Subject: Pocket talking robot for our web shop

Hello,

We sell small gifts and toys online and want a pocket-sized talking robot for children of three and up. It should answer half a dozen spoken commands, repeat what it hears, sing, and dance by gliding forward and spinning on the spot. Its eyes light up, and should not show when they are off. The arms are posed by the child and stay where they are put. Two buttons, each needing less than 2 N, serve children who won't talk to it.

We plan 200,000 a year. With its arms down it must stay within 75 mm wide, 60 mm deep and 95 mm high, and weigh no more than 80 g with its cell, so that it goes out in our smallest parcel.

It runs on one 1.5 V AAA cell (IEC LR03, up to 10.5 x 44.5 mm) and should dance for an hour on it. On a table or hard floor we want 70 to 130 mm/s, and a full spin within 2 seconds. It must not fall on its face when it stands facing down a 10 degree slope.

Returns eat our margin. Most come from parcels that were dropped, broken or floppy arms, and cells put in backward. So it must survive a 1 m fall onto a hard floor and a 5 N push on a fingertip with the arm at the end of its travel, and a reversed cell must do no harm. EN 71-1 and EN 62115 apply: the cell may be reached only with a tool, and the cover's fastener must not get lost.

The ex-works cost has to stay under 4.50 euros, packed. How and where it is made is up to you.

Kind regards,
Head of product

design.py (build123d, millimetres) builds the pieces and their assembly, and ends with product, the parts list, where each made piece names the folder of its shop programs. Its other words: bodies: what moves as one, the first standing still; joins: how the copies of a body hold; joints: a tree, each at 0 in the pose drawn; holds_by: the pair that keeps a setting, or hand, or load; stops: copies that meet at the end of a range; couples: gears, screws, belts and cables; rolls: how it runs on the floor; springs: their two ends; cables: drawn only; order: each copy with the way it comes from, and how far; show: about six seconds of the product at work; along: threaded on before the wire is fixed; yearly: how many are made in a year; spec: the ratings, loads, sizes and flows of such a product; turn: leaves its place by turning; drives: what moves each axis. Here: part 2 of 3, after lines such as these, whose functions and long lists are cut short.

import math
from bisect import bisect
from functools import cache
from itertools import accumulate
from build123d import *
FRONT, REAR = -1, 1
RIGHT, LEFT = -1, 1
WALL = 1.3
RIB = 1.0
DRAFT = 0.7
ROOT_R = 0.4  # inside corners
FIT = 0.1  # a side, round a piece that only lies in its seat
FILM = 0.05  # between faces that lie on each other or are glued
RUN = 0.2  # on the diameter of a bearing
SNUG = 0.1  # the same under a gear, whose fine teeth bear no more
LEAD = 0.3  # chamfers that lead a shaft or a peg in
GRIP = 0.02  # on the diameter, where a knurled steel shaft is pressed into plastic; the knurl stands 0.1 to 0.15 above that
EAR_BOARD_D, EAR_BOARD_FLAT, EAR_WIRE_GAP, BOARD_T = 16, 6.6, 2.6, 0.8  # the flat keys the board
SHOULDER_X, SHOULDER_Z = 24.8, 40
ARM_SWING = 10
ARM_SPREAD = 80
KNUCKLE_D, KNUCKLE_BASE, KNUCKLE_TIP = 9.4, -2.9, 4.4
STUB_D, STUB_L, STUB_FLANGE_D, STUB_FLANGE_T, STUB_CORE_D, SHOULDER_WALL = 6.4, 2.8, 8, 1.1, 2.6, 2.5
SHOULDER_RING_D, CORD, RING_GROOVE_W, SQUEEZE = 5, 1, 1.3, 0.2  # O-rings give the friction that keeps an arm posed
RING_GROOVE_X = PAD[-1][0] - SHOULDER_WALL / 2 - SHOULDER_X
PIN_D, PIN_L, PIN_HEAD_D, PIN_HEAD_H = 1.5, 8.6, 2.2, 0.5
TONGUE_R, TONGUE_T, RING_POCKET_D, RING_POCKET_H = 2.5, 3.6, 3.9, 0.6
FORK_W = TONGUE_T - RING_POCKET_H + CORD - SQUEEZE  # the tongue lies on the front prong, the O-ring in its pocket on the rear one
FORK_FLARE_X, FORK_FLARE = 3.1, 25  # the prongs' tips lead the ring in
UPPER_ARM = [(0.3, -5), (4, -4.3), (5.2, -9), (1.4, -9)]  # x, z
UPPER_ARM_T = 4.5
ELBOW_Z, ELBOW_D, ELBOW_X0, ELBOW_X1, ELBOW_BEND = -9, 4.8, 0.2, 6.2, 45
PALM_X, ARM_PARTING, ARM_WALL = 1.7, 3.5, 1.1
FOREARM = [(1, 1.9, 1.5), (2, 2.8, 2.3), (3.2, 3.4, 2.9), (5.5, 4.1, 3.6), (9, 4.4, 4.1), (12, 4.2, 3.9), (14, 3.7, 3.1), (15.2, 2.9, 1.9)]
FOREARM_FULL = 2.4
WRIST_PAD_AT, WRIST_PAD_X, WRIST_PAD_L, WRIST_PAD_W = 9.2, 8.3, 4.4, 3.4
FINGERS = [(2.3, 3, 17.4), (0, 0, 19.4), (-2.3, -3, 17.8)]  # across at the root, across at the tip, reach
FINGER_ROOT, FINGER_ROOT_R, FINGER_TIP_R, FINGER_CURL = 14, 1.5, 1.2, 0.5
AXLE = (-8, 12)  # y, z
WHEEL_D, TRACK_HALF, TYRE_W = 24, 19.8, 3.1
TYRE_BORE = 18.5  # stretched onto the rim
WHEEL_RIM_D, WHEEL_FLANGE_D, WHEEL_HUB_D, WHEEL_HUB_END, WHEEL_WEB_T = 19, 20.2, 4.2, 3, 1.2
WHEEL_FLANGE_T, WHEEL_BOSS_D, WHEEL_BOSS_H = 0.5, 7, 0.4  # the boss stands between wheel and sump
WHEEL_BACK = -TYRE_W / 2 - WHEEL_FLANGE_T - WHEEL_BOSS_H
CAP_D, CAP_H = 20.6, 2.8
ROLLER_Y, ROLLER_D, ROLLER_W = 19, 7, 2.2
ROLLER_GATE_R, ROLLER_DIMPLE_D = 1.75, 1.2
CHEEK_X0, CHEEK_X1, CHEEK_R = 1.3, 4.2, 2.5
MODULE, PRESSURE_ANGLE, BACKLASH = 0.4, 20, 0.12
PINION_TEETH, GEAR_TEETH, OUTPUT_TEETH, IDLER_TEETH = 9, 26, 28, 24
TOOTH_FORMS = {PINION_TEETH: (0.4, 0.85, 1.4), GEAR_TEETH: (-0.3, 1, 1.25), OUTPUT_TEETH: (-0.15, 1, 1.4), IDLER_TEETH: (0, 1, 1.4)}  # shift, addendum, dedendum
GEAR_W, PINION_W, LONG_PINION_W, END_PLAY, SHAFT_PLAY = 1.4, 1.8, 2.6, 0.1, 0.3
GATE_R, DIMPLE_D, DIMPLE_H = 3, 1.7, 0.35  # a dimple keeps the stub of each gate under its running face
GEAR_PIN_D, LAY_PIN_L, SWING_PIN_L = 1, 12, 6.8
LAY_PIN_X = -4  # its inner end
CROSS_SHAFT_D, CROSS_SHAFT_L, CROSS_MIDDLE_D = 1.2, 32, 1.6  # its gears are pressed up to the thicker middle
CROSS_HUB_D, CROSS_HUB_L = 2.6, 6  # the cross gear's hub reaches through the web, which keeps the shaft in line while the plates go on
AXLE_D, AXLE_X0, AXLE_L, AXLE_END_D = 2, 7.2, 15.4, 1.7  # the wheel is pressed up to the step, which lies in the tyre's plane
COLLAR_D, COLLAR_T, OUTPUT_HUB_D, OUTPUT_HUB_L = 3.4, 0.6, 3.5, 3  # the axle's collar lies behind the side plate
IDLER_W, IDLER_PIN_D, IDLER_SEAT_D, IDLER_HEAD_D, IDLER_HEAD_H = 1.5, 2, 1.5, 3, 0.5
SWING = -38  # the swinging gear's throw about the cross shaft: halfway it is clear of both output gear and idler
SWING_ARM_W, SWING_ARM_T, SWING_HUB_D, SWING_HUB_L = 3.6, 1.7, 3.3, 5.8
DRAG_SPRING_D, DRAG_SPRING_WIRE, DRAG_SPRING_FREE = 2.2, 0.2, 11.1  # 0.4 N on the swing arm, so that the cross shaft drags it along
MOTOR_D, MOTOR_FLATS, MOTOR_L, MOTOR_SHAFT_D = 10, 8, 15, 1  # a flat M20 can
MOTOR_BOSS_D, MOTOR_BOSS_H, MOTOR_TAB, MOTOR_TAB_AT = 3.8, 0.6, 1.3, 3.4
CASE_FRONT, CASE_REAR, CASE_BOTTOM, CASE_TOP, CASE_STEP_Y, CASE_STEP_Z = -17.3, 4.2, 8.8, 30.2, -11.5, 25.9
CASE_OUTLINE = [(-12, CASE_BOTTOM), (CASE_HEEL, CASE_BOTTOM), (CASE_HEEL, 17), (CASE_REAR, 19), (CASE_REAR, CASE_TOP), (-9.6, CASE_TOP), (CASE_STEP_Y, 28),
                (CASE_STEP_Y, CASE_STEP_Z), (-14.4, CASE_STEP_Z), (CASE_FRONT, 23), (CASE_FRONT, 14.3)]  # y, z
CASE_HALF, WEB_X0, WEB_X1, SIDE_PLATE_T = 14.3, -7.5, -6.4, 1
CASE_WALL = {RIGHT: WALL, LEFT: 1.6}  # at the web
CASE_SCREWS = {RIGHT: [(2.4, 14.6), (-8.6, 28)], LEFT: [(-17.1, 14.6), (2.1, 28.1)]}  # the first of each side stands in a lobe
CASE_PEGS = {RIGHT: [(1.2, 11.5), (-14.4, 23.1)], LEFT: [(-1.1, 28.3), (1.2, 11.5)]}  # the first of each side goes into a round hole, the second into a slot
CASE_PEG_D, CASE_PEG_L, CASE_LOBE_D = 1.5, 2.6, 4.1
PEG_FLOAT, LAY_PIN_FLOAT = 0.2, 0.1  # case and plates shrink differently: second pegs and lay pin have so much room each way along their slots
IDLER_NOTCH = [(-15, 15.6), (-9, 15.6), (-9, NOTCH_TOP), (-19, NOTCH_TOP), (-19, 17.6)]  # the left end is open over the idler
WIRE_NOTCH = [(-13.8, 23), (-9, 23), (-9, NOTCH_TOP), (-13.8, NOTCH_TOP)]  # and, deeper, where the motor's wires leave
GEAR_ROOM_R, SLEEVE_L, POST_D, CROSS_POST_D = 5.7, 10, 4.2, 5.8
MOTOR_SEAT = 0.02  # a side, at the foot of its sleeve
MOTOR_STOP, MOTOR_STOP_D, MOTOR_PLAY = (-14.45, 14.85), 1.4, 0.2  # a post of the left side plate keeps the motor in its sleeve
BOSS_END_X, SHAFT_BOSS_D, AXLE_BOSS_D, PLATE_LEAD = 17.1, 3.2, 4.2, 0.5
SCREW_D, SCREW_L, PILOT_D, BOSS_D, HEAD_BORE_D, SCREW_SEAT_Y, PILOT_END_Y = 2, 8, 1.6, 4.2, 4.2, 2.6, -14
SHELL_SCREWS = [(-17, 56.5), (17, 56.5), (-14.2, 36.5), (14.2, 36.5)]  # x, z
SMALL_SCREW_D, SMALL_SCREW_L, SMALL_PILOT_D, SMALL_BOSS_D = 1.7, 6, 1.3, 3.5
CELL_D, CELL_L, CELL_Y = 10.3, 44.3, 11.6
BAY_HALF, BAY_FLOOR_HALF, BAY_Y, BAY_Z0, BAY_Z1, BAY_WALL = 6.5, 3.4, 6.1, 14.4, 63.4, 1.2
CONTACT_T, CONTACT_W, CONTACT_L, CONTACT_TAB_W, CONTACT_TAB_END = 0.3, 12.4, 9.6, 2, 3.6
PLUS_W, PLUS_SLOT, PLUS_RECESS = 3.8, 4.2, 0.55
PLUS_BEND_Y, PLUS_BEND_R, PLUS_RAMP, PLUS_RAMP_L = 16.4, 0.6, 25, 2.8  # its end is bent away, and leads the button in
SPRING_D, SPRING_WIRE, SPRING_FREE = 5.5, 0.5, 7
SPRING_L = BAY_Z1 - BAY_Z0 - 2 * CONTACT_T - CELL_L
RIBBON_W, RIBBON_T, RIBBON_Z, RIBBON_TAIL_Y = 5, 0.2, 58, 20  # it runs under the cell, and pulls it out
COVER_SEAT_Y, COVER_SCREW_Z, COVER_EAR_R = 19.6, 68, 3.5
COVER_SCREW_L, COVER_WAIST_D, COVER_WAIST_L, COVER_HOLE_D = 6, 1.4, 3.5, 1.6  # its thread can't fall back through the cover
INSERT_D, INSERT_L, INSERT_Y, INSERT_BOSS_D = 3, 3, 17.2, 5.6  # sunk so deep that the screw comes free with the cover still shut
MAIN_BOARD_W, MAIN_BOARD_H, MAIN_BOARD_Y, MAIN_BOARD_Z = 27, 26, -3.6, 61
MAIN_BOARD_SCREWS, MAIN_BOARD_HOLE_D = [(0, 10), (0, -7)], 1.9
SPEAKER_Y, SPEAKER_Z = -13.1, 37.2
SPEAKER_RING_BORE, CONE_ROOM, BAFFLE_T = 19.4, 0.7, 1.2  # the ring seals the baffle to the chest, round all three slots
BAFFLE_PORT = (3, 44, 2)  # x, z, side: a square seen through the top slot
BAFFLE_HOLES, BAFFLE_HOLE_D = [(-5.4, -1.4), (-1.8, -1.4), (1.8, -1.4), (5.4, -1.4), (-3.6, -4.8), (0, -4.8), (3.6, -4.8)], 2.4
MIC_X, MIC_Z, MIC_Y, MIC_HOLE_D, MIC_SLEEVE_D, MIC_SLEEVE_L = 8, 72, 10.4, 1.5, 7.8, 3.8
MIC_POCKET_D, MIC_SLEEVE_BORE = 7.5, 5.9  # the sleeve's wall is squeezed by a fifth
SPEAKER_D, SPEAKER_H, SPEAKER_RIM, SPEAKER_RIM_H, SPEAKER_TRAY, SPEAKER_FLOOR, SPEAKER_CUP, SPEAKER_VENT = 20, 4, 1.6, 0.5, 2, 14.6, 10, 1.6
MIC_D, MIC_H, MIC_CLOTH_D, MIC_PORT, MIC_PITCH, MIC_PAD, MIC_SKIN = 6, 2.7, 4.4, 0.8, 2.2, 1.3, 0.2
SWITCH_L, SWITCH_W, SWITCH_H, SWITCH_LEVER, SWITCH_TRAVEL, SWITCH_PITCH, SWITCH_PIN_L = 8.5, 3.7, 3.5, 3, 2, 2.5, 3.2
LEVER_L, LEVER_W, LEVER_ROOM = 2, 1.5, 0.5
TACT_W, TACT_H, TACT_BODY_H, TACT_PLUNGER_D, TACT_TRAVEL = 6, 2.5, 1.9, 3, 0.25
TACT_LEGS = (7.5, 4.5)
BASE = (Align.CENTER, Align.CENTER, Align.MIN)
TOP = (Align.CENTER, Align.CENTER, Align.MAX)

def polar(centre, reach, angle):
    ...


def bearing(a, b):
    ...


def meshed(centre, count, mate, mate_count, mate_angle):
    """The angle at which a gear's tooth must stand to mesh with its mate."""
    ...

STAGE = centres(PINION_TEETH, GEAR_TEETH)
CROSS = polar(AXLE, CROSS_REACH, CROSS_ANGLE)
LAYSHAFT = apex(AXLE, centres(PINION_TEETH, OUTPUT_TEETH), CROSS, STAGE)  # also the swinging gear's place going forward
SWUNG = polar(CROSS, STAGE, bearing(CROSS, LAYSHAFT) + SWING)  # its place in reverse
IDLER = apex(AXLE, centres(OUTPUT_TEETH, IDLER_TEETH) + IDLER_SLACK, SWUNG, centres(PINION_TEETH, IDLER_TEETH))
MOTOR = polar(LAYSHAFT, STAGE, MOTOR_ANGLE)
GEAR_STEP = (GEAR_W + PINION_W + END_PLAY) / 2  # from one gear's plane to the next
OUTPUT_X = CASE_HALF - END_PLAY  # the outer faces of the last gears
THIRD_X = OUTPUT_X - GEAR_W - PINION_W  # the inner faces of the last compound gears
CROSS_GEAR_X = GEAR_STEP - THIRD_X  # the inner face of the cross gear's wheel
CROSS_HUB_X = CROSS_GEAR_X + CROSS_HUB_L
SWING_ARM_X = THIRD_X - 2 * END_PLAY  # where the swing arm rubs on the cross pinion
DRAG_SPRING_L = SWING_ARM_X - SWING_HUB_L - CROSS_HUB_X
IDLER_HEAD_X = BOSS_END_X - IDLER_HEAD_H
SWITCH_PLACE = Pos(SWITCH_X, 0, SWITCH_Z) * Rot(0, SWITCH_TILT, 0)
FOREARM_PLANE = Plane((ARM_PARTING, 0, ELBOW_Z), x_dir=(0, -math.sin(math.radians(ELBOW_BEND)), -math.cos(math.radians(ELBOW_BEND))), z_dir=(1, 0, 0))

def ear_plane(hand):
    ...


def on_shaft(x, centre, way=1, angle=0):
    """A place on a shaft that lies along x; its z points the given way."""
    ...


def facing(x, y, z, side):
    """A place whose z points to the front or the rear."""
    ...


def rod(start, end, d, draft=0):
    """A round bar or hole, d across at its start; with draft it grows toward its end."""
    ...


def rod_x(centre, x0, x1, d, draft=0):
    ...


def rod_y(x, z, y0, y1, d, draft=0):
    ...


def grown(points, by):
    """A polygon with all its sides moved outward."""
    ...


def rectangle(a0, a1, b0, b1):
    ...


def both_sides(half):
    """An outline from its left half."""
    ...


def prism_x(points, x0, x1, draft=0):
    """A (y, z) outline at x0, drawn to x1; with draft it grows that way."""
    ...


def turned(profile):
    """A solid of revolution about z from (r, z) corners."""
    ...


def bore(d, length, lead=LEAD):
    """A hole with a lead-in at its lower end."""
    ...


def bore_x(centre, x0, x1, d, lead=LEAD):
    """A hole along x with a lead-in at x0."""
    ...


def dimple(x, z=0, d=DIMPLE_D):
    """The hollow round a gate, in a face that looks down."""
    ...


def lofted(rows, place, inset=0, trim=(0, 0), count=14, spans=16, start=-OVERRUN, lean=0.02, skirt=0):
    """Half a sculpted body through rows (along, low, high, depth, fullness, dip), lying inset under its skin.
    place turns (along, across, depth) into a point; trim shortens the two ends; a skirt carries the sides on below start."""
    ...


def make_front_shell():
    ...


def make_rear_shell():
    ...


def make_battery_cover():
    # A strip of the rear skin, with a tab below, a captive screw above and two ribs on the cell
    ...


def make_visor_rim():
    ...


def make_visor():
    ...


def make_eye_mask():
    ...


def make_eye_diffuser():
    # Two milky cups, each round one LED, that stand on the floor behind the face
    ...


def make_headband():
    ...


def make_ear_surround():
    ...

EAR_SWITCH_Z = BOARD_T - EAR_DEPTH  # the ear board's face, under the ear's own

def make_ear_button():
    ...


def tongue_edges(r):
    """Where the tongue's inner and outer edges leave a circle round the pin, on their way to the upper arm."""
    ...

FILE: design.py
def fork_slot(reach):
    """The slot that the tongue sweeps: its two ends are the arm's stops."""
    inner, outer = tongue_edges(TONGUE_R)
    hanging, spread = bearing(inner, UPPER_ARM[0]), bearing(outer, UPPER_ARM[1]) + ARM_SPREAD
    low, high = polar((0, 0), TONGUE_R + FIT, hanging - 90), polar((0, 0), TONGUE_R + FIT, spread + 90)
    with BuildPart() as slot:
        with BuildSketch(Plane.XZ):
            with BuildLine():
                ThreePointArc(high, (-TONGUE_R - FIT, 0), low)
                Polyline(low, polar(low, reach, hanging), (reach, -reach), polar(high, reach, spread), high)
            make_face()
        extrude(amount=FORK_W, both=True)
        with BuildSketch():
            mouth = polar((FORK_FLARE_X, FORK_W / 2), 2, FORK_FLARE)
            half = [(-2 * reach, FORK_W / 2), (FORK_FLARE_X, FORK_W / 2), mouth, (2 * reach, mouth[1])]
            Polygon(*[(x, -y) for x, y in half], *half[::-1], align=None)
        extrude(amount=2 * reach, both=True, mode=Mode.INTERSECT)
    return slot.part


def make_knuckle():
    r, stub = KNUCKLE_D / 2, KNUCKLE_BASE - STUB_L
    end = stub - STUB_FLANGE_T
    with BuildPart() as knuckle:
        with BuildSketch(Plane.XZ):
            with BuildLine():
                CenterArc((KNUCKLE_TIP - r, 0), r, 0, 90)
                Polyline((KNUCKLE_TIP - r, r), (KNUCKLE_BASE + 0.2, r), (KNUCKLE_BASE, r - 0.2), (KNUCKLE_BASE, STUB_D / 2), (stub, STUB_D / 2), (stub, STUB_FLANGE_D / 2),
                         (end + 0.3, STUB_FLANGE_D / 2), (end, STUB_FLANGE_D / 2 - 0.3), (end, 0), (KNUCKLE_TIP, 0))
            make_face()
            with Locations((RING_GROOVE_X, SHOULDER_RING_D / 2)):
                Rectangle(RING_GROOVE_W, r, align=(Align.CENTER, Align.MIN), mode=Mode.SUBTRACT)
        revolve(axis=Axis.X)
        add(rod_x((0, 0), end, KNUCKLE_BASE - RIB, STUB_CORE_D, -DRAFT), mode=Mode.SUBTRACT)
        add(fork_slot(KNUCKLE_D), mode=Mode.SUBTRACT)
        add(rod_y(0, 0, -r, r, PIN_D - GRIP), mode=Mode.SUBTRACT)
        add([rod_y(0, 0, side * (r - PIN_HEAD_H), side * (r + 1), PIN_HEAD_D + RUN) for side in (FRONT, REAR)], mode=Mode.SUBTRACT)
    return knuckle.part


def forearm(inset=0, through=0):
    """A half egg on a flat, open palm side."""
    outside = [(at, -half, half, high, FOREARM_FULL, 0) for at, half, high in FOREARM]
    place = lambda at, across, high: FOREARM_PLANE.from_local_coords((at, across, high))
    return lofted(outside, place, inset, trim=(inset * 1.5, inset), start=0, skirt=ARM_PARTING - PALM_X + through)


def finger(root_across, tip_across, reach):
    root, tip = Vector(FINGER_ROOT, root_across, FINGER_CURL), Vector(reach - FINGER_TIP_R, tip_across, -FINGER_CURL)
    length = (tip - root).length
    slope = math.degrees(math.asin((FINGER_ROOT_R - FINGER_TIP_R) / length))
    with BuildPart() as digit:
        with BuildSketch(Plane.XZ):
            with BuildLine():
                heel = CenterArc((0, 0), FINGER_ROOT_R, -90, 90 + slope)
                nail = CenterArc((0, length), FINGER_TIP_R, slope, 90 - slope)
                Line(heel @ 1, nail @ 0)
                Line(nail @ 1, heel @ 0)
            make_face()
        revolve(axis=Axis.Z)
    return FOREARM_PLANE.location * Plane(root, z_dir=tip - root).location * digit.part


def make_left_arm():
    inner, outer = tongue_edges(TONGUE_R)
    with BuildPart() as arm:
        with BuildSketch(Plane.XZ):
            Polygon(*UPPER_ARM[::-1], align=None)
        extrude(amount=UPPER_ARM_T / 2, both=True)
        fillet([e for e in arm.edges() if abs(e.tangent_at().Z) > 0.9], 0.5)
        with BuildSketch(Plane.XZ.offset(FORK_W / 2)):
            with BuildLine():
                ThreePointArc(outer, (0, TONGUE_R), inner)
                Polyline(inner, UPPER_ARM[0], UPPER_ARM[1], outer)
            make_face()
        extrude(amount=TONGUE_T, dir=(0, 1, 0))
        r = ELBOW_D / 2
        add(on_shaft(0, (0, ELBOW_Z)) * turned([(0, ELBOW_X0), (r - 0.4, ELBOW_X0), (r, ELBOW_X0 + 0.4), (r + 0.05, ARM_PARTING), (r, ELBOW_X1 - 0.9), (r - 0.4, ELBOW_X1 - 0.3), (r - 1, ELBOW_X1), (0, ELBOW_X1)]))
        add(forearm())
        for high, grow in ((2.2, 1.1), (WRIST_PAD_X - ARM_PARTING, 0)):
            with BuildSketch(FOREARM_PLANE.offset(high)):
                with Locations((WRIST_PAD_AT, 0)):
                    Ellipse(WRIST_PAD_L / 2 + 2 * grow, WRIST_PAD_W / 2 + 0.8 * grow)
        loft()
        add([finger(*sizes) for sizes in FINGERS])
        add(forearm(ARM_WALL, 0.5), mode=Mode.SUBTRACT)
        add(rod_x((0, ELBOW_Z), ELBOW_X0 - 1, ELBOW_X1 - 1.8, 2, -DRAFT), mode=Mode.SUBTRACT)  # cored
        add(facing(0, -FORK_W / 2, 0, REAR) * bore(PIN_D + RUN, TONGUE_T), mode=Mode.SUBTRACT)
        add(rod_y(0, 0, TONGUE_T - FORK_W / 2 - RING_POCKET_H, FORK_W, RING_POCKET_D), mode=Mode.SUBTRACT)  # holds the O-ring on its way into the fork
    return arm.part


def make_right_arm():
    with BuildPart() as arm:
        add(make_left_arm())
        mirror(about=Plane.YZ, mode=Mode.REPLACE)
    return arm.part


HINGE_PIN_PROFILE = [(0, -PIN_L), (PIN_D / 2 - LEAD, -PIN_L), (PIN_D / 2, 2 * LEAD - PIN_L), (PIN_D / 2, 0),
                     (PIN_HEAD_D / 2, 0), (PIN_HEAD_D / 2, PIN_HEAD_H - 0.15), (PIN_HEAD_D / 2 - 0.2, PIN_HEAD_H), (0, PIN_HEAD_H)]


def make_hinge_pin():
    """It joins each arm to its knuckle, and carries the tail roller."""
    with BuildPart() as pin:
        with BuildSketch(Plane.XZ):
            Polygon(*HINGE_PIN_PROFILE, align=None)
        revolve(axis=Axis.Z)
    return pin.part


# ---------------------------------------------------------------- wheels

def make_wheel():
    """Its z points outward, from the middle of the tyre."""
    seat, rim, flange, hub, boss = TYRE_W / 2, WHEEL_RIM_D / 2, WHEEL_FLANGE_D / 2, WHEEL_HUB_D / 2, WHEEL_BOSS_D / 2
    wide, narrow, back = AXLE_D / 2, (AXLE_END_D - GRIP) / 2, WHEEL_BACK + WHEEL_BOSS_H
    web = back + WHEEL_WEB_T
    with BuildPart() as wheel:
        with BuildSketch(Plane.XZ) as profile:
            Polygon((wide, WHEEL_BACK + LEAD), (wide + LEAD, WHEEL_BACK), (boss, WHEEL_BACK), (boss, back), (flange, back), (flange, -seat), (rim, -seat), (rim, seat - 0.2),
                    (rim - 0.2, seat + 0.1), (rim - RIB, seat + 0.1), (rim - RIB, web), (hub, web), (hub - 0.1, WHEEL_HUB_END), (narrow, WHEEL_HUB_END), (narrow, 0), (wide, narrow - wide), align=None)
            fillet([v for v in profile.vertices() if math.isclose(v.Y, web)], ROOT_R)
        revolve(axis=Axis.Z)
    return wheel.part


def make_tyre():
    half, inner, shoulder = TYRE_W / 2, TYRE_BORE / 2, WHEEL_D / 2 - TYRE_W / 2
    with BuildPart() as tyre:
        with BuildSketch(Plane.XZ):
            with BuildLine():
                Polyline((shoulder, half), (inner, half), (inner, -half), (shoulder, -half))
                ThreePointArc((shoulder, -half), (WHEEL_D / 2, 0), (shoulder, half))
            make_face()
        revolve(axis=Axis.Z)
    return tyre.part


def make_hub_cap():
    r, spigot = CAP_D / 2, WHEEL_RIM_D / 2 - RIB - FIT
    with BuildPart() as cap:
        with BuildSketch(Plane.XZ) as profile:
            with BuildLine():
                TangentArc((0, CAP_H), (r, 0.5), tangent=(1, 0))
                Polyline((r, 0.5), (r, 0), (spigot, 0), (spigot, -1.7), (spigot - 0.2, -2), (spigot - RIB, -2), (spigot - RIB, 0.7))
                TangentArc((0, CAP_H - RIB), (spigot - RIB, 0.7), tangent=(1, 0))
                Line((0, CAP_H - RIB), (0, CAP_H))
            make_face()
            fillet(profile.vertices().sort_by_distance((spigot - RIB, 0.7))[0], ROOT_R)
        revolve(axis=Axis.Z)
    return cap.part


def make_tail_roller():
    with BuildPart() as roller:
        Cylinder(ROLLER_D / 2, ROLLER_W)
        fillet(roller.edges().filter_by(GeomType.CIRCLE), ROLLER_W / 2 - 0.1)
        Cylinder((PIN_D + RUN) / 2, ROLLER_W, mode=Mode.SUBTRACT)
        add(dimple(ROLLER_GATE_R, -ROLLER_W / 2, ROLLER_DIMPLE_D), mode=Mode.SUBTRACT)
    return roller.part


# ---------------------------------------------------------------- drive

def teeth(count):
    """An involute outline, with a tooth along x."""
    pressure, (shift, addendum, dedendum) = math.radians(PRESSURE_ANGLE), TOOTH_FORMS[count]
    pitch = MODULE * count / 2
    base, tip, root = pitch * math.cos(pressure), pitch + MODULE * (addendum + shift), pitch - MODULE * (dedendum - shift)
    involute = lambda a: math.tan(a) - a
    at_base = (math.pi / 2 + 2 * shift * math.tan(pressure) - BACKLASH / MODULE / 2) / count + involute(pressure)
    half = lambda r: math.degrees(at_base - involute(math.acos(min(base / r, 1))))
    foot, edges = max(base, root), []
    radii = (foot, (foot + tip) / 2, tip)
    for k in range(count):
        middle, step = 360 * k / count, 360 / count
        spot = lambda r, way: polar((0, 0), r, middle + way * half(r))
        edges += [Edge.make_three_point_arc(*(spot(r, way) for r in radii)) for way in (-1, 1)]
        edges += [Edge.make_line(spot(tip, -1), spot(tip, 1)), Edge.make_line(spot(root, 1), polar((0, 0), root, middle + step - half(root)))]
        if root < base:
            edges += [Edge.make_line(spot(root, way), spot(foot, way)) for way in (-1, 1)]
    return Face(Wire(edges))


def make_compound_gear():
    with BuildPart() as gear:
        extrude(teeth(GEAR_TEETH), GEAR_W, dir=(0, 0, 1))
        extrude(teeth(PINION_TEETH), GEAR_W + PINION_W, dir=(0, 0, 1))
        add([bore(GEAR_PIN_D + SNUG, GEAR_W + PINION_W), dimple(GATE_R)], mode=Mode.SUBTRACT)
    return gear.part


def make_cross_gear():
    """The compound gear that is pressed on the cross shaft."""
    with BuildPart() as gear:
        extrude(teeth(GEAR_TEETH), GEAR_W, dir=(0, 0, 1))
        extrude(teeth(PINION_TEETH), GEAR_W + PINION_W, dir=(0, 0, 1))
        add(rod((0, 0, 0), (0, 0, -CROSS_HUB_L), CROSS_HUB_D, -0.5))
        with Locations((0, 0, -CROSS_HUB_L)):
            add(bore(CROSS_SHAFT_D - GRIP, CROSS_HUB_L + GEAR_W + PINION_W), mode=Mode.SUBTRACT)
    return gear.part


def make_output_gear():
    with BuildPart() as gear:
        extrude(teeth(OUTPUT_TEETH), GEAR_W, dir=(0, 0, 1))
        Cylinder(OUTPUT_HUB_D / 2, OUTPUT_HUB_L, align=BASE)
        Cylinder(COLLAR_D / 2 + FIT, COLLAR_T, align=BASE, mode=Mode.SUBTRACT)
        with Locations((0, 0, COLLAR_T)):
            add(bore(AXLE_D - GRIP, OUTPUT_HUB_L), mode=Mode.SUBTRACT)
        add(dimple(GATE_R), mode=Mode.SUBTRACT)
    return gear.part


def make_idler():
    """Its teeth are chamfered at the end that slides into mesh."""
    tip = MODULE * (IDLER_TEETH / 2 + 1) + FIT
    with BuildPart() as gear:
        extrude(teeth(IDLER_TEETH), IDLER_W, dir=(0, 0, 1))
        add(turned([(0, 0), (tip, 0), (tip, IDLER_W - LEAD - FIT), (tip - LEAD - FIT, IDLER_W), (0, IDLER_W)]), mode=Mode.INTERSECT)
        add([bore(IDLER_SEAT_D - GRIP, IDLER_W), dimple(GATE_R)], mode=Mode.SUBTRACT)
    return gear.part


def long_pinion(d, depth):
    """Its gate lies at z = 0, on the end that runs free; the shaft goes in at the other."""
    with BuildPart() as gear:
        extrude(teeth(PINION_TEETH), LONG_PINION_W, dir=(0, 0, 1))
        add(Pos(0, 0, LONG_PINION_W) * Rot(180, 0, 0) * bore(d - GRIP, depth), mode=Mode.SUBTRACT)
    return gear.part


def make_motor_pinion():
    return long_pinion(MOTOR_SHAFT_D, PINION_W)  # the shaft stops on the bore's floor


def make_cross_pinion():
    return long_pinion(CROSS_SHAFT_D, LONG_PINION_W)


def shaft_profile(*steps):
    """(r, z) corners of a shaft with chamfered ends, from its (diameter, z) corners."""
    (d0, z0), *middle, (d1, z1) = steps
    return [(0, z0), (0.4 * d0, z0), (d0 / 2, z0 + d0 / 10), *[(d / 2, z) for d, z in middle], (d1 / 2, z1 - d1 / 10), (0.4 * d1, z1), (0, z1)]


def make_shaft(profile):
    with BuildPart() as shaft:
        with BuildSketch(Plane.XZ):
            Polygon(*profile, align=None)
        revolve(axis=Axis.Z)
    return shaft.part


def make_pin(d, length):
    """An ISO 2338 dowel pin, or a shaft with the same ends."""
    return make_shaft(shaft_profile((d, 0), (d, length)))


# Along each of these shafts but the swing pin, z is the distance from the robot's middle. Their steps are cones that seat in the gears' lead-ins
AXLE_STEP, CROSS_STEP, IDLER_STEP = (AXLE_D - AXLE_END_D) / 2, (CROSS_MIDDLE_D - CROSS_SHAFT_D) / 2, (IDLER_PIN_D - IDLER_SEAT_D) / 2
HALF_AXLE_PROFILE = shaft_profile((AXLE_D, AXLE_X0), (AXLE_D, OUTPUT_X - COLLAR_T), (COLLAR_D, OUTPUT_X - COLLAR_T), (COLLAR_D, OUTPUT_X), (AXLE_D, OUTPUT_X),
                                  (AXLE_D, TRACK_HALF - AXLE_STEP), (AXLE_END_D, TRACK_HALF), (AXLE_END_D, AXLE_X0 + AXLE_L))
CROSS_SHAFT_PROFILE = shaft_profile((CROSS_SHAFT_D, -CROSS_SHAFT_L / 2), (CROSS_SHAFT_D, CROSS_HUB_X - LEAD), (CROSS_MIDDLE_D, CROSS_HUB_X - LEAD + CROSS_STEP),
                                    (CROSS_MIDDLE_D, SWING_ARM_X + LEAD - CROSS_STEP), (CROSS_SHAFT_D, SWING_ARM_X + LEAD), (CROSS_SHAFT_D, CROSS_SHAFT_L / 2))
IDLER_PIN_PROFILE = shaft_profile((IDLER_SEAT_D, OUTPUT_X - IDLER_W), (IDLER_SEAT_D, OUTPUT_X - LEAD), (IDLER_PIN_D, OUTPUT_X - LEAD + IDLER_STEP),
                                  (IDLER_PIN_D, IDLER_HEAD_X), (IDLER_HEAD_D, IDLER_HEAD_X), (IDLER_HEAD_D, BOSS_END_X))
SWING_PIN_PROFILE = shaft_profile((GEAR_PIN_D, 0), (GEAR_PIN_D, SWING_PIN_L))


def make_half_axle():
    return make_shaft(HALF_AXLE_PROFILE)


def make_cross_shaft():
    return make_shaft(CROSS_SHAFT_PROFILE)


def make_idler_pin():
    """It turns in the left side plate, which its head and the idler shut in between them."""
    return make_shaft(IDLER_PIN_PROFILE)


def make_swing_pin():
    return make_shaft(SWING_PIN_PROFILE)


def make_swing_arm():
    """It turns on the cross shaft and carries the swinging gear's pin. Its z points inward, from the face that rubs on the cross pinion."""
    with BuildPart() as arm:
        with BuildSketch():
            with Locations((STAGE / 2, 0)):
                SlotCenterToCenter(STAGE, SWING_ARM_W)
        extrude(amount=SWING_ARM_T)
        add(rod((0, 0, SWING_HUB_L), (0, 0, SWING_ARM_T), SWING_HUB_D, DRAFT))
        Cylinder((CROSS_MIDDLE_D + SNUG) / 2, SWING_HUB_L, align=BASE, mode=Mode.SUBTRACT)  # the shaft's step leads it on
        with Locations((STAGE, 0)):
            add(bore(GEAR_PIN_D - GRIP, SWING_ARM_T), mode=Mode.SUBTRACT)
        add(dimple(STAGE / 2), mode=Mode.SUBTRACT)
    return arm.part


def coil(d, wire, length):
    with BuildPart() as spring:
        Cylinder(d / 2, length, align=BASE)
        Cylinder(d / 2 - wire, length, align=BASE, mode=Mode.SUBTRACT)
    return spring.part


def make_drag_spring():
    return coil(DRAG_SPRING_D, DRAG_SPRING_WIRE, DRAG_SPRING_L)

def swing_slot(x0, x1, grow, taper=0):
    """The way of the swinging gear's pin, widened by grow on all sides; with taper it narrows toward x1."""
    way = Edge.make_three_point_arc(LAYSHAFT, polar(CROSS, STAGE, bearing(CROSS, LAYSHAFT) + SWING / 2), SWUNG)
    with BuildPart() as slot:
        with BuildSketch(Plane.YZ.offset(x0)):
            SlotArc(way, GEAR_PIN_D + 2 * grow)
        extrude(amount=x1 - x0, dir=(1, 0, 0), taper=taper)
    return slot.part


def motor_can(x0, x1, grow, draft=0):
    """The motor's outline, drawn along x; with draft it grows toward x1."""
    y, z = MOTOR
    flats = rectangle(y - MOTOR_FLATS / 2 - grow, y + MOTOR_FLATS / 2 + grow, z - MOTOR_D, z + MOTOR_D)
    return rod_x(MOTOR, x0, x1, MOTOR_D + 2 * grow, draft) & prism_x(flats, x0, x1, draft)


def case_half(hand, x0, x1, inset, draft):
    """One side of the gearbox, inset under its outside, drawn from x0 to x1."""
    body = prism_x(grown(CASE_OUTLINE, -inset), x0, x1, draft)
    return body.fuse(rod_x(CROSS, x0, x1, 2 * (GEAR_ROOM_R + WALL - inset), draft)) if hand == RIGHT else body


def case_outside(hand, x0, x1, inset, draft):
    return case_half(hand, x0, x1, inset, draft).fuse(rod_x(CASE_SCREWS[hand][0], x0, x1, CASE_LOBE_D - 2 * inset, draft))


def locating_slot(hand, centre, room, x0, x1, w, draft=0):
    """An oblong that points at this side's first peg, w wide at x0; with draft it grows toward x1."""
    with BuildPart() as slot:
        with BuildSketch(Plane.YZ.offset(x0)):
            with Locations(centre):
                SlotCenterToCenter(2 * room, w, rotation=bearing(CASE_PEGS[hand][0], centre))
        extrude(amount=x1 - x0, taper=-draft)
    return slot.part


def make_gearbox_case():
    web, post_end, cross_post_end, sleeve_end = (WEB_X0 + WEB_X1) / 2, OUTPUT_X - OUTPUT_HUB_L - END_PLAY, CROSS_HUB_X - SHAFT_PLAY, WEB_X1 + SLEEVE_L
    with BuildPart() as rooms:
        for hand, floor in ((RIGHT, WEB_X0), (LEFT, WEB_X1)):
            add(case_half(hand, floor, hand * (CASE_HALF + 1), CASE_WALL[hand], DRAFT))
        for hand in (RIGHT, LEFT):
            add([rod_x(centre, hand * (CASE_HALF + 1), web, SMALL_BOSS_D, DRAFT) for centre in CASE_SCREWS[hand] + CASE_PEGS[hand][:1]], mode=Mode.SUBTRACT)
            add(locating_slot(hand, CASE_PEGS[hand][1], PEG_FLOAT, hand * (CASE_HALF + 1), web, SMALL_BOSS_D, DRAFT), mode=Mode.SUBTRACT)
            add(rod_x(AXLE, hand * post_end, web, POST_D, DRAFT), mode=Mode.SUBTRACT)
            add(prism_x(rectangle(AXLE[0] - 1.3, AXLE[0] + 1.3, CASE_BOTTOM + 0.5, AXLE[1]), hand * post_end, web, DRAFT), mode=Mode.SUBTRACT)
        add(rod_x(LAYSHAFT, LAY_PIN_X + WALL, web, POST_D, DRAFT), mode=Mode.SUBTRACT)
        add(rod_x(CROSS, cross_post_end, web, CROSS_POST_D, DRAFT), mode=Mode.SUBTRACT)
        add(motor_can(sleeve_end, web, RIB + 2 * FIT, DRAFT), mode=Mode.SUBTRACT)
    with BuildPart() as case:
        for hand in (RIGHT, LEFT):
            add(case_outside(hand, WEB_X1, hand * CASE_HALF, 0, -DRAFT))
        add(rooms.part, mode=Mode.SUBTRACT)
        add(motor_can(WEB_X1, CASE_HALF, MOTOR_SEAT, DRAFT), mode=Mode.SUBTRACT)
        add(motor_can(sleeve_end - 2 * LEAD, sleeve_end, FIT, 30), mode=Mode.SUBTRACT)
        add(rod_x(MOTOR, WEB_X0, WEB_X1, 5.6), mode=Mode.SUBTRACT)  # lets the pinion through
        add(bore_x(CROSS, WEB_X0, cross_post_end, CROSS_HUB_D + SNUG), mode=Mode.SUBTRACT)
        add(bore_x(LAYSHAFT, WEB_X0, LAY_PIN_X, GEAR_PIN_D - GRIP / 2), mode=Mode.SUBTRACT)
        add(rod_x(LAYSHAFT, WEB_X0, -CASE_HALF, 2 * GEAR_ROOM_R), mode=Mode.SUBTRACT)
        add([rod_x(centre, SWING_ARM_X - 0.4, CASE_HALF, 2 * GEAR_ROOM_R, DRAFT) for centre in (LAYSHAFT, SWUNG)], mode=Mode.SUBTRACT)
        for hand in (RIGHT, LEFT):
            mouth, peg_floor, (first_peg, second_peg) = hand * CASE_HALF, hand * (CASE_HALF - CASE_PEG_L - 0.4), CASE_PEGS[hand]
            add(bore_x(AXLE, hand * post_end, hand * (AXLE_X0 - SHAFT_PLAY), AXLE_D + SNUG), mode=Mode.SUBTRACT)
            add([rod_x(centre, mouth, mouth - hand * (SMALL_SCREW_L - 0.2), SMALL_PILOT_D + FILM, -DRAFT) for centre in CASE_SCREWS[hand]], mode=Mode.SUBTRACT)
            add(bore_x(first_peg, mouth, peg_floor, CASE_PEG_D - GRIP), mode=Mode.SUBTRACT)
            add(locating_slot(hand, second_peg, PEG_FLOAT, mouth, peg_floor, CASE_PEG_D - GRIP), mode=Mode.SUBTRACT)
            add(locating_slot(hand, second_peg, PEG_FLOAT, mouth - hand * LEAD, mouth, CASE_PEG_D - GRIP, 45), mode=Mode.SUBTRACT)
            # the output gear reaches down into its sump
            front, rear = polar(AXLE, GEAR_ROOM_R, 158), AXLE[0] + 6.3
            window = [front, polar(front, 6, 225), (rear, 0), (rear, front[1])]
            add(prism_x(window, hand * (OUTPUT_X - GEAR_W - 0.5), mouth), mode=Mode.SUBTRACT)
        add(prism_x(IDLER_NOTCH, OUTPUT_X - IDLER_W - 0.5, CASE_HALF), mode=Mode.SUBTRACT)
        add(prism_x(WIRE_NOTCH, WEB_X1 + MOTOR_L, CASE_HALF, DRAFT), mode=Mode.SUBTRACT)
    return case.part


def side_plate(hand):
    inner, outer, boss_end, floor = hand * CASE_HALF, hand * (CASE_HALF + SIDE_PLATE_T), hand * BOSS_END_X, hand * (CROSS_SHAFT_L + SHAFT_PLAY) / 2
    peg = turned([(0, 0), (CASE_PEG_D / 2, 0), (CASE_PEG_D / 2, CASE_PEG_L - LEAD), (CASE_PEG_D / 2 - LEAD, CASE_PEG_L), (0, CASE_PEG_L)])
    with BuildPart() as plate:
        add(case_outside(hand, inner, outer, 0.1, 0))
        add(rod_x(AXLE, inner, boss_end, AXLE_BOSS_D))
        add(rod_x(CROSS, inner, boss_end, SHAFT_BOSS_D))
        add([on_shaft(inner, centre, -hand) * peg for centre in CASE_PEGS[hand]])
        if hand == LEFT:
            add(rod_x(IDLER, inner, IDLER_HEAD_X - END_PLAY, AXLE_BOSS_D))
            add(rod_x(IDLER, inner, boss_end, IDLER_PIN_D + SNUG), mode=Mode.SUBTRACT)  # the pin's step leads it in
            add(rod_x(MOTOR_STOP, WEB_X1 + MOTOR_L + MOTOR_PLAY, inner, MOTOR_STOP_D, DRAFT))
            add(swing_slot(inner, boss_end, RIB + FIT))
            add(swing_slot(inner, floor, SNUG / 2), mode=Mode.SUBTRACT)
            add(swing_slot(inner, inner + PLATE_LEAD + FIT, SNUG / 2 + PLATE_LEAD, 45), mode=Mode.SUBTRACT)
        else:
            add(rod_x(LAYSHAFT, inner, boss_end, SHAFT_BOSS_D))
            # the lay pin is fast in the case; its slot lies across the lines to its gears' mates, so the flanks keep them in mesh
            add(locating_slot(hand, LAYSHAFT, LAY_PIN_FLOAT, inner, floor, GEAR_PIN_D + SNUG), mode=Mode.SUBTRACT)
            add(locating_slot(hand, LAYSHAFT, LAY_PIN_FLOAT, inner + hand * PLATE_LEAD, inner, GEAR_PIN_D + SNUG, 45), mode=Mode.SUBTRACT)
        add(bore_x(CROSS, inner, floor, CROSS_SHAFT_D + SNUG, PLATE_LEAD), mode=Mode.SUBTRACT)
        add(bore_x(AXLE, inner, boss_end, AXLE_D + SNUG), mode=Mode.SUBTRACT)
        add([rod_x(centre, inner, outer, SMALL_SCREW_D + 0.2) for centre in CASE_SCREWS[hand]], mode=Mode.SUBTRACT)
    return plate.part


def make_right_side_plate():
    return side_plate(RIGHT)


def make_left_side_plate():
    return side_plate(LEFT)


# ---------------------------------------------------------------- sound, supply and boards

def make_speaker_baffle():
    """The blue wall behind the chest slots: a tray for the speaker. Its dished middle gives the cone room, and is the spigot in the shell's ring."""
    r, spigot = SPEAKER_D / 2, SPEAKER_RING_BORE / 2 - FIT
    dish, rim, face = r - SPEAKER_RIM, r + FIT + RIB, CONE_ROOM + BAFFLE_T
    with BuildPart() as baffle:
        with BuildSketch(Plane.XZ):
            Polygon((0, CONE_ROOM), (dish, CONE_ROOM), (dish, 0), (r + FIT, 0), (r + FIT, -1.2), (rim, -1.2), (rim, RIB), (spigot, RIB),
                    (spigot, face - LEAD), (spigot - LEAD, face), (0, face), align=None)
        revolve(axis=Axis.Z)
        x, z, side = BAFFLE_PORT
        with Locations((x, z - SPEAKER_Z, CONE_ROOM)):
            Box(side, side, r, align=BASE, mode=Mode.SUBTRACT)
        with Locations(*BAFFLE_HOLES):
            Cylinder(BAFFLE_HOLE_D / 2, r, mode=Mode.SUBTRACT)
    return baffle.part


def make_microphone_sleeve():
    with BuildPart() as sleeve:
        Cylinder(MIC_SLEEVE_D / 2, MIC_SLEEVE_L, align=BASE)
        Cylinder(MIC_SLEEVE_BORE / 2, MIC_H, align=BASE, mode=Mode.SUBTRACT)
        Hole(MIC_CLOTH_D / 2 + FIT)
    return sleeve.part


def contact_outline():
    """Its origin lies on the cell's axis; the solder tab points to the front."""
    half, tab, floor = CONTACT_W / 2, CONTACT_TAB_W / 2, BAY_Y - CELL_Y
    bevel = half - BAY_FLOOR_HALF + 0.2
    return both_sides([(tab, CONTACT_TAB_END - CELL_Y), (tab, floor), (half - bevel, floor), (half, floor + bevel), (half, floor + CONTACT_L)])


CONTACT_HOLE = (0, CONTACT_TAB_END - CELL_Y + 1, 0.8)  # x, y, diameter: takes the wire
CONTACT_CORNER_R = 0.3


def make_contact_plate():
    """The minus contact, under the spring."""
    with BuildPart() as plate:
        with BuildSketch() as flat:
            Polygon(*contact_outline(), align=None)
            fillet(flat.vertices(), CONTACT_CORNER_R)
            with Locations(CONTACT_HOLE[:2]):
                Circle(CONTACT_HOLE[2] / 2, mode=Mode.SUBTRACT)
        extrude(amount=CONTACT_T)
    return plate.part


def plus_outline(end):
    """Laid out as the minus contact, but narrow."""
    half, tab, floor = PLUS_W / 2, CONTACT_TAB_W / 2, BAY_Y - CELL_Y
    return both_sides([(tab, CONTACT_TAB_END - CELL_Y), (tab, floor), (half, floor), (half, end)])


def make_plus_contact():
    bend = PLUS_BEND_Y - CELL_Y
    with BuildPart() as strip:
        with BuildSketch() as flat:
            Polygon(*plus_outline(bend), align=None)
            fillet([v for v in flat.vertices() if v.Y < 0], CONTACT_CORNER_R)
            with Locations(CONTACT_HOLE[:2]):
                Circle(CONTACT_HOLE[2] / 2, mode=Mode.SUBTRACT)
        extrude(amount=CONTACT_T)
        revolve(strip.faces().sort_by(Axis.Y)[-1], Axis((0, bend, CONTACT_T + PLUS_BEND_R), (1, 0, 0)), PLUS_RAMP)
        extrude(strip.faces().sort_by(Axis.Y)[-1], PLUS_RAMP_L)
    return strip.part


def make_pull_ribbon():
    """Glued to the bay's right wall; it passes under the cell, and its tail lies folded under the cover."""
    wall, under = BAY_HALF - RIBBON_T / 2, CELL_Y - CELL_D / 2 - RIBBON_T / 2 - FILM
    corner, knee = BAY_FLOOR_HALF - RIB, under + wall - BAY_FLOOR_HALF + RIB
    with BuildPart() as ribbon:
        with BuildSketch():
            with BuildLine():
                FilletPolyline((-wall, CELL_Y + RIBBON_W), (-wall, knee), (-corner, under), (corner, under), (wall - 0.4, knee - 0.4), (wall - 0.4, RIBBON_TAIL_Y), (RIB - wall, RIBBON_TAIL_Y), radius=1.5)
            trace(line_width=RIBBON_T)
        extrude(amount=RIBBON_W / 2, both=True)
    return ribbon.part


def make_cell_spring():
    return coil(SPRING_D, SPRING_WIRE, SPRING_L)


BOARD_CORNER_R = 2.5


def make_main_board():
    """Its parts face the front."""
    with BuildPart() as board:
        with BuildSketch():
            RectangleRounded(MAIN_BOARD_W, MAIN_BOARD_H, BOARD_CORNER_R)
            with Locations(*MAIN_BOARD_SCREWS):
                Circle(MAIN_BOARD_HOLE_D / 2, mode=Mode.SUBTRACT)
        extrude(amount=BOARD_T)
    return board.part


def make_ear_board():
    with BuildPart() as board:
        Cylinder(EAR_BOARD_D / 2, BOARD_T, align=BASE)
        split(bisect_by=Plane.XZ.offset(EAR_BOARD_FLAT), keep=Keep.BOTTOM)
    return board.part


# ---------------------------------------------------------------- bought units

def make_motor():
    with BuildPart() as motor:
        Cylinder(MOTOR_D / 2, MOTOR_L, align=TOP)
        Box(MOTOR_FLATS, MOTOR_D, MOTOR_L, align=TOP, mode=Mode.INTERSECT)
        chamfer(motor.faces().sort_by(Axis.Z)[-1].edges(), 0.3)
        Cylinder(MOTOR_BOSS_D / 2, MOTOR_BOSS_H, align=BASE)
        with Locations((0, 0, -MOTOR_L)):
            Cylinder(MOTOR_BOSS_D / 2, MOTOR_BOSS_H, align=TOP)
            with Locations((0, -MOTOR_TAB_AT), (0, MOTOR_TAB_AT)):
                Box(1.2, 0.3, MOTOR_TAB, align=TOP)
        Cylinder(MOTOR_SHAFT_D / 2 + 0.02, MOTOR_L, mode=Mode.SUBTRACT)
    return motor.part


def make_motor_shaft():
    with BuildPart() as shaft:
        with Locations((0, 0, 0.1 - MOTOR_L / 2)):
            add(make_pin(MOTOR_SHAFT_D, MOTOR_L / 2 + 2.6))
    return shaft.part


def make_speaker_basket():
    a, b, g = SPEAKER_D / 2 - SPEAKER_RIM - 0.8, SPEAKER_FLOOR / 2, -SPEAKER_RIM_H
    with BuildPart() as basket:
        add(turned([(0, -SPEAKER_TRAY), (b, -SPEAKER_TRAY), (a, g), (SPEAKER_D / 2, g), (SPEAKER_D / 2, g - 0.5), (a + 0.5, g - 0.5), (b + 0.4, -SPEAKER_TRAY - 0.5), (0, -SPEAKER_TRAY - 0.5)]))
        with PolarLocations((SPEAKER_CUP + SPEAKER_FLOOR) / 4, 6):
            Cylinder(SPEAKER_VENT / 2, SPEAKER_D, mode=Mode.SUBTRACT)
        with Locations((0, 0, -SPEAKER_H)):
            Cylinder(SPEAKER_CUP / 2, SPEAKER_H - SPEAKER_TRAY, align=BASE)
        fillet(basket.edges().group_by(Axis.Z)[0], 0.5)
    return basket.part


def make_speaker_cone():
    a, g, c = SPEAKER_D / 2 - SPEAKER_RIM, -SPEAKER_RIM_H, SPEAKER_CUP * 0.36
    roll, low = 0.07 * SPEAKER_D, -SPEAKER_TRAY + 0.6
    with BuildPart() as cone:
        with BuildSketch(Plane.XZ):
            with BuildLine():
                for up in (0, 0.25):
                    Line((a - 0.02, g + up), (a - 0.8, g + up))
                    ThreePointArc((a - 0.8, g + up), (a - 0.8 - roll / 2, g + up + 0.1 * roll), (a - 0.8 - roll, g + up))
                    Line((a - 0.8 - roll, g + up), (c, low + up))
                    ThreePointArc((c, low + up), (c / 2, low + up + 0.19 * c), (0, low + up + 0.25 * c))
                Line((a - 0.02, g), (a - 0.02, g + 0.25))
                Line((0, low + 0.25 * c), (0, low + 0.25 * c + 0.25))
            make_face()
        revolve(axis=Axis.Z)
    return cone.part


def make_speaker_gasket():
    with BuildPart() as gasket:
        Cylinder(SPEAKER_D / 2, SPEAKER_RIM_H, align=TOP)
        Cylinder(SPEAKER_D / 2 - SPEAKER_RIM, SPEAKER_RIM_H, align=TOP, mode=Mode.SUBTRACT)
    return gasket.part


SPEAKER_PADS_AT = (SPEAKER_FLOOR + SPEAKER_CUP) / 4


def make_speaker_terminals():
    wide = (SPEAKER_FLOOR - SPEAKER_CUP) / 2 - 0.6
    with BuildPart() as terminals:
        with Locations((0, -SPEAKER_PADS_AT, -SPEAKER_TRAY - 0.5)):
            Box(0.38 * SPEAKER_CUP, wide, 0.6, align=TOP)
            with Locations((-1, 0, -0.6), (1, 0, -0.6)):
                Cylinder(0.4 * wide, 0.2, align=TOP)  # solder
    return terminals.part


def make_microphone_can():
    with BuildPart() as can:
        Cylinder(MIC_D / 2, MIC_H, align=BASE)
        fillet(can.edges().group_by(Axis.Z)[-1], 0.25)
        fillet(can.edges().group_by(Axis.Z)[0], 0.15)  # the edge is rolled over the board
        Cylinder(MIC_D / 2 - 0.6, MIC_SKIN, align=BASE, mode=Mode.SUBTRACT)
        with Locations((0, 0, MIC_SKIN)):
            Cylinder(MIC_D / 2 - MIC_SKIN, MIC_H - 2 * MIC_SKIN, align=BASE, mode=Mode.SUBTRACT)
        with Locations((0, 0, MIC_H)):
            Cylinder(MIC_PORT / 2, 1, mode=Mode.SUBTRACT)
    return can.part


def make_microphone_cloth():
    with BuildPart() as cloth:
        with Locations((0, 0, MIC_H)):
            Cylinder(MIC_CLOTH_D / 2, MIC_SKIN, align=BASE)
    return cloth.part


def make_microphone_board():
    with BuildPart() as board:
        with Locations((0, 0, MIC_SKIN)):
            Cylinder(MIC_D / 2 - MIC_SKIN, 0.4, align=BASE)
    return board.part


def make_microphone_terminals():
    with BuildPart() as terminals:
        with Locations((-MIC_PITCH / 2, 0, MIC_SKIN), (MIC_PITCH / 2, 0, MIC_SKIN)):
            Cylinder(MIC_PAD / 2, 2 * MIC_SKIN, align=TOP)
        with Locations((MIC_PITCH / 2, 0, MIC_SKIN)):  # the track that joins ground to the can
            Box(MIC_D / 2 - 0.6 - MIC_PITCH / 2, MIC_PAD / 2, 0.05, align=(Align.MIN, Align.CENTER, Align.MAX))
    return terminals.part


def make_power_switch():
    with BuildPart() as body:
        Box(SWITCH_L - 0.4, SWITCH_W - 0.4, SWITCH_H, align=BASE)
        with Locations((0, 0, SWITCH_H)):
            Box(SWITCH_L, SWITCH_W, SWITCH_H - 0.8, align=TOP)  # the steel frame
            Box(LEVER_L + SWITCH_TRAVEL + 0.2, LEVER_W + 0.2, 2, mode=Mode.SUBTRACT)
        with GridLocations(SWITCH_PITCH, 1, 3, 1):
            Box(0.6, 0.4, SWITCH_PIN_L, align=TOP)
    return body.part


def make_power_switch_lever():
    with BuildPart() as lever:
        with Locations((SWITCH_TRAVEL / 2, 0, SWITCH_H - 0.95)):
            Box(LEVER_L, LEVER_W, SWITCH_LEVER + 0.95, align=BASE)
        with Locations(Location((SWITCH_TRAVEL / 2, 0, SWITCH_H + SWITCH_LEVER), (0, 45, 0))):
            Box(0.7, 2 * LEVER_W, 0.7, mode=Mode.SUBTRACT)
    return lever.part


def make_ear_switch():
    with BuildPart() as body:
        Box(TACT_W, TACT_W, TACT_BODY_H, align=BASE)
        with GridLocations(*TACT_LEGS, 2, 2):
            Box(1.5, 0.7, 0.3, align=BASE)
        with Locations((0, 0, TACT_BODY_H - 0.8 - TACT_TRAVEL)):
            Cylinder(TACT_PLUNGER_D / 2 + 0.05, TACT_H, align=BASE, mode=Mode.SUBTRACT)
    return body.part


def make_ear_switch_plunger():
    with BuildPart() as plunger:
        with Locations((0, 0, TACT_BODY_H - 0.8)):
            Cylinder(TACT_PLUNGER_D / 2, TACT_H - TACT_BODY_H + 0.8, align=BASE)
    return plunger.part


def make_cell():
    r, shoulder = CELL_D / 2, CELL_L - 1.2
    with BuildPart() as cell:
        add(turned([(0, 0), (r - 0.4, 0), (r, 0.5), (r, shoulder - 0.5), (r - 0.4, shoulder), (1.85, shoulder), (1.85, CELL_L), (0, CELL_L)]))
    return cell.part


def make_screw(d, length, head_d, head_h, point):
    """A pan head screw with a cross recess; point is the length of its tip."""
    with BuildPart() as screw:
        add(turned([(0, -length), (d * (0.1 if point > d / 2 else 0.38), -length), (d / 2, point - length), (d / 2, 0), (head_d / 2, 0), (head_d / 2, 0.55 * head_h), (0.34 * head_d, head_h), (0, head_h)]))
        with Locations((0, 0, head_h)):
            for turn in (0, 90):
                Box(0.55 * head_d, 0.13 * head_d, 1.2 * head_h, rotation=(0, 0, turn), mode=Mode.SUBTRACT)
    return screw.part


def make_o_ring(inner):
    with BuildPart() as ring:
        Torus((inner + CORD) / 2, CORD / 2)
    return ring.part


def make_cover_screw():
    with BuildPart() as screw:
        add(make_screw(SCREW_D, COVER_SCREW_L, 4, 1.6, 0.25))
        Cylinder(SCREW_D, COVER_WAIST_L, align=TOP, mode=Mode.SUBTRACT)
        Cylinder(COVER_WAIST_D / 2, COVER_WAIST_L, align=TOP)
    return screw.part


def make_cover_insert():
    with BuildPart() as insert:
        Cylinder(INSERT_D / 2, INSERT_L, align=TOP)
        Cylinder(SCREW_D / 2, INSERT_L, align=TOP, mode=Mode.SUBTRACT)
    return insert.part


# ---------------------------------------------------------------- where the pieces stand

HANDS = (RIGHT, LEFT)  # copy 1 is the right one, copy 2 the left
EAR_PLACES = [ear_plane(hand).location for hand in HANDS]
EAR_SWITCH_PLACES = [place * Pos(0, 0, EAR_SWITCH_Z) for place in EAR_PLACES]
SHOULDERS = [Pos(hand * SHOULDER_X, 0, SHOULDER_Z) * Rot(ARM_SWING, 0, 0) for hand in HANDS]
WHEEL_PLACES = [on_shaft(hand * TRACK_HALF, AXLE, hand) for hand in HANDS]
BAFFLE_PLACE = facing(0, SPEAKER_Y, SPEAKER_Z, FRONT)
SPEAKER_PLACE = BAFFLE_PLACE * Rot(0, 0, 180)  # terminals up
MAIN_BOARD_PLACE = facing(0, MAIN_BOARD_Y, MAIN_BOARD_Z, FRONT)
MIC_PLACE = facing(MIC_X, MIC_Y, MIC_Z, REAR)
MOTOR_PLACE = on_shaft(WEB_X1, MOTOR, RIGHT)

# The angle of each gear's first tooth, worked back from the wheels
THIRD_ANGLE = meshed(LAYSHAFT, PINION_TEETH, AXLE, OUTPUT_TEETH, 0)
CROSS_GEAR_ANGLE = meshed(CROSS, PINION_TEETH, LAYSHAFT, GEAR_TEETH, THIRD_ANGLE)
FIRST_ANGLE = meshed(LAYSHAFT, PINION_TEETH, CROSS, GEAR_TEETH, CROSS_GEAR_ANGLE)
MOTOR_PINION_ANGLE = meshed(MOTOR, PINION_TEETH, LAYSHAFT, GEAR_TEETH, FIRST_ANGLE)
IDLER_TOOTH_ANGLE = meshed(IDLER, IDLER_TEETH, AXLE, OUTPUT_TEETH, 0)

if __name__ == "__main__":
    compound_gear, knuckle = make_compound_gear(), make_knuckle()
    surround, button, ear_board, ear_switch, plunger = make_ear_surround(), make_ear_button(), make_ear_board(), make_ear_switch(), make_ear_switch_plunger()
    wheel, tyre, hub_cap, half_axle, output_gear = make_wheel(), make_tyre(), make_hub_cap(), make_half_axle(), make_output_gear()
    hinge_pin, shoulder_ring, hinge_ring = make_hinge_pin(), make_o_ring(SHOULDER_RING_D), make_o_ring(PIN_D)
    shell_screw, small_screw = make_screw(SCREW_D, SCREW_L, 3.8, 1.6, 1.6), make_screw(SMALL_SCREW_D, SMALL_SCREW_L, 3.2, 1.4, 1.4)
    assembly = Compound(children=[
        Location() * make_front_shell(),  # Front shell-1
        Location() * make_rear_shell(),  # Rear shell-1
        Location() * make_battery_cover(),  # Battery cover-1
        Location() * make_visor_rim(),  # Visor rim-1
        Location() * make_visor(),  # Visor-1
        Location() * make_eye_mask(),  # Eye mask-1
        Location() * make_eye_diffuser(),  # Eye diffuser-1
        Location() * make_headband(),  # Headband-1
        *[place * surround for place in EAR_PLACES],  # Ear surround
        *[place * button for place in EAR_PLACES],  # Ear button
        *[place * Pos(0, 0, -BOARD_T) * ear_board for place in EAR_SWITCH_PLACES],  # Ear board
        *[place * ear_switch for place in EAR_SWITCH_PLACES],  # Ear switch
        *[place * plunger for place in EAR_SWITCH_PLACES],  # Ear switch plunger
        SWITCH_PLACE * make_power_switch(),  # Power switch-1
        SWITCH_PLACE * make_power_switch_lever(),  # Power switch lever-1
        *[place * Rot(0, 0, 90 - 90 * hand) * knuckle for hand, place in zip(HANDS, SHOULDERS)],  # Knuckle
        SHOULDERS[0] * make_right_arm(),  # Right arm-1
        SHOULDERS[1] * make_left_arm(),  # Left arm-1
        *[place * facing(0, PIN_HEAD_H - KNUCKLE_D / 2, 0, FRONT) * hinge_pin for place in SHOULDERS],  # Hinge pin
        *[place * on_shaft(hand * RING_GROOVE_X, (0, 0)) * shoulder_ring for hand, place in zip(HANDS, SHOULDERS)],  # Shoulder ring
        *[place * facing(0, (FORK_W - CORD + SQUEEZE) / 2, 0, REAR) * hinge_ring for place in SHOULDERS],  # Hinge ring
        *[place * wheel for place in WHEEL_PLACES],  # Wheel
        *[place * tyre for place in WHEEL_PLACES],  # Tyre
        *[place * Pos(0, 0, TYRE_W / 2 + 0.1) * hub_cap for place in WHEEL_PLACES],  # Hub cap
        on_shaft(0, (ROLLER_Y, ROLLER_D / 2)) * make_tail_roller(),  # Tail roller-1
        on_shaft(CHEEK_X1 + FILM, (ROLLER_Y, ROLLER_D / 2)) * hinge_pin,  # Hinge pin-3
        Location() * make_gearbox_case(),  # Gearbox case-1
        Location() * make_right_side_plate(),  # Right side plate-1
        Location() * make_left_side_plate(),  # Left side plate-1
        MOTOR_PLACE * make_motor(),  # Motor-1
        MOTOR_PLACE * make_motor_shaft(),  # Motor shaft-1
        on_shaft(WEB_X0 + 0.2 - LONG_PINION_W, MOTOR, LEFT, MOTOR_PINION_ANGLE) * make_motor_pinion(),  # Motor pinion-1
        on_shaft(2 * GEAR_STEP - THIRD_X, LAYSHAFT, RIGHT, FIRST_ANGLE) * compound_gear,  # Compound gear-1
        on_shaft(CROSS_GEAR_X, CROSS, RIGHT, CROSS_GEAR_ANGLE) * make_cross_gear(),  # Cross gear-1
        on_shaft(-THIRD_X, LAYSHAFT, RIGHT, THIRD_ANGLE) * compound_gear,  # Compound gear-2
        on_shaft(THIRD_X, LAYSHAFT, LEFT, THIRD_ANGLE) * compound_gear,  # Compound gear-3
        on_shaft(SWING_ARM_X + LONG_PINION_W, CROSS, RIGHT, CROSS_GEAR_ANGLE) * make_cross_pinion(),  # Cross pinion-1
        on_shaft(OUTPUT_X, IDLER, RIGHT, IDLER_TOOTH_ANGLE) * make_idler(),  # Idler-1
        on_shaft(0, IDLER) * make_idler_pin(),  # Idler pin-1
        *[on_shaft(hand * OUTPUT_X, AXLE, -hand) * output_gear for hand in HANDS],  # Output gear
        *[on_shaft(0, AXLE, hand) * half_axle for hand in HANDS],  # Half axle
        on_shaft(0, CROSS) * make_cross_shaft(),  # Cross shaft-1
        on_shaft(LAY_PIN_X, LAYSHAFT, RIGHT) * make_pin(GEAR_PIN_D, LAY_PIN_L),  # Lay pin-1
        on_shaft(SWING_ARM_X, CROSS, RIGHT, bearing(CROSS, LAYSHAFT)) * make_swing_arm(),  # Swing arm-1
        on_shaft(SWING_ARM_X - SWING_ARM_T, LAYSHAFT) * make_swing_pin(),  # Swing pin-1
        on_shaft(CROSS_HUB_X, CROSS) * make_drag_spring(),  # Drag spring-1
        *[on_shaft(hand * (CASE_HALF + SIDE_PLATE_T), centre, hand) * small_screw for hand in HANDS for centre in CASE_SCREWS[hand]],  # Small screw
        MAIN_BOARD_PLACE * make_main_board(),  # Main board-1
        *[facing(x, MAIN_BOARD_Y, MAIN_BOARD_Z + z, REAR) * small_screw for x, z in MAIN_BOARD_SCREWS],  # Small screw
        BAFFLE_PLACE * make_speaker_baffle(),  # Speaker baffle-1
        SPEAKER_PLACE * make_speaker_basket(),  # Speaker basket-1
        SPEAKER_PLACE * make_speaker_cone(),  # Speaker cone-1
        SPEAKER_PLACE * make_speaker_gasket(),  # Speaker gasket-1
        SPEAKER_PLACE * make_speaker_terminals(),  # Speaker terminals-1
        MIC_PLACE * make_microphone_can(),  # Microphone can-1
        MIC_PLACE * make_microphone_cloth(),  # Microphone cloth-1
        MIC_PLACE * make_microphone_board(),  # Microphone board-1
        MIC_PLACE * make_microphone_terminals(),  # Microphone terminals-1
        MIC_PLACE * make_microphone_sleeve(),  # Microphone sleeve-1
        Pos(0, CELL_Y, BAY_Z0) * make_contact_plate(),  # Contact plate-1
        Pos(0, CELL_Y, BAY_Z1 - CONTACT_T) * make_plus_contact(),  # Plus contact-1
        Pos(0, 0, RIBBON_Z) * make_pull_ribbon(),  # Pull ribbon-1
        Pos(0, CELL_Y, BAY_Z0 + CONTACT_T) * make_cell_spring(),  # Cell spring-1
        Pos(0, CELL_Y, BAY_Z0 + CONTACT_T + SPRING_L) * make_cell(),  # Cell-1
        facing(0, INSERT_Y, COVER_SCREW_Z, REAR) * make_cover_insert(),  # Cover insert-1
        facing(0, COVER_SEAT_Y + RIB, COVER_SCREW_Z, REAR) * make_cover_screw(),  # Cover screw-1
        *[facing(x, SCREW_SEAT_Y, z, REAR) * shell_screw for x, z in SHELL_SCREWS],  # Shell screw
    ])


# ---------------------------------------------------------------- the product

BLUE, GREY, BLACK, NATURAL = "#b4d9f0 plastic", "#5a5d60 plastic", "black plastic", "white plastic"
MOTOR_NAME = "flat brushed DC motor M20, 10 x 8 x 15, knurled shaft, 1.5 V, 8000 rpm at 0.12 mN m, stall 0.6 mN m at 0.7 A"
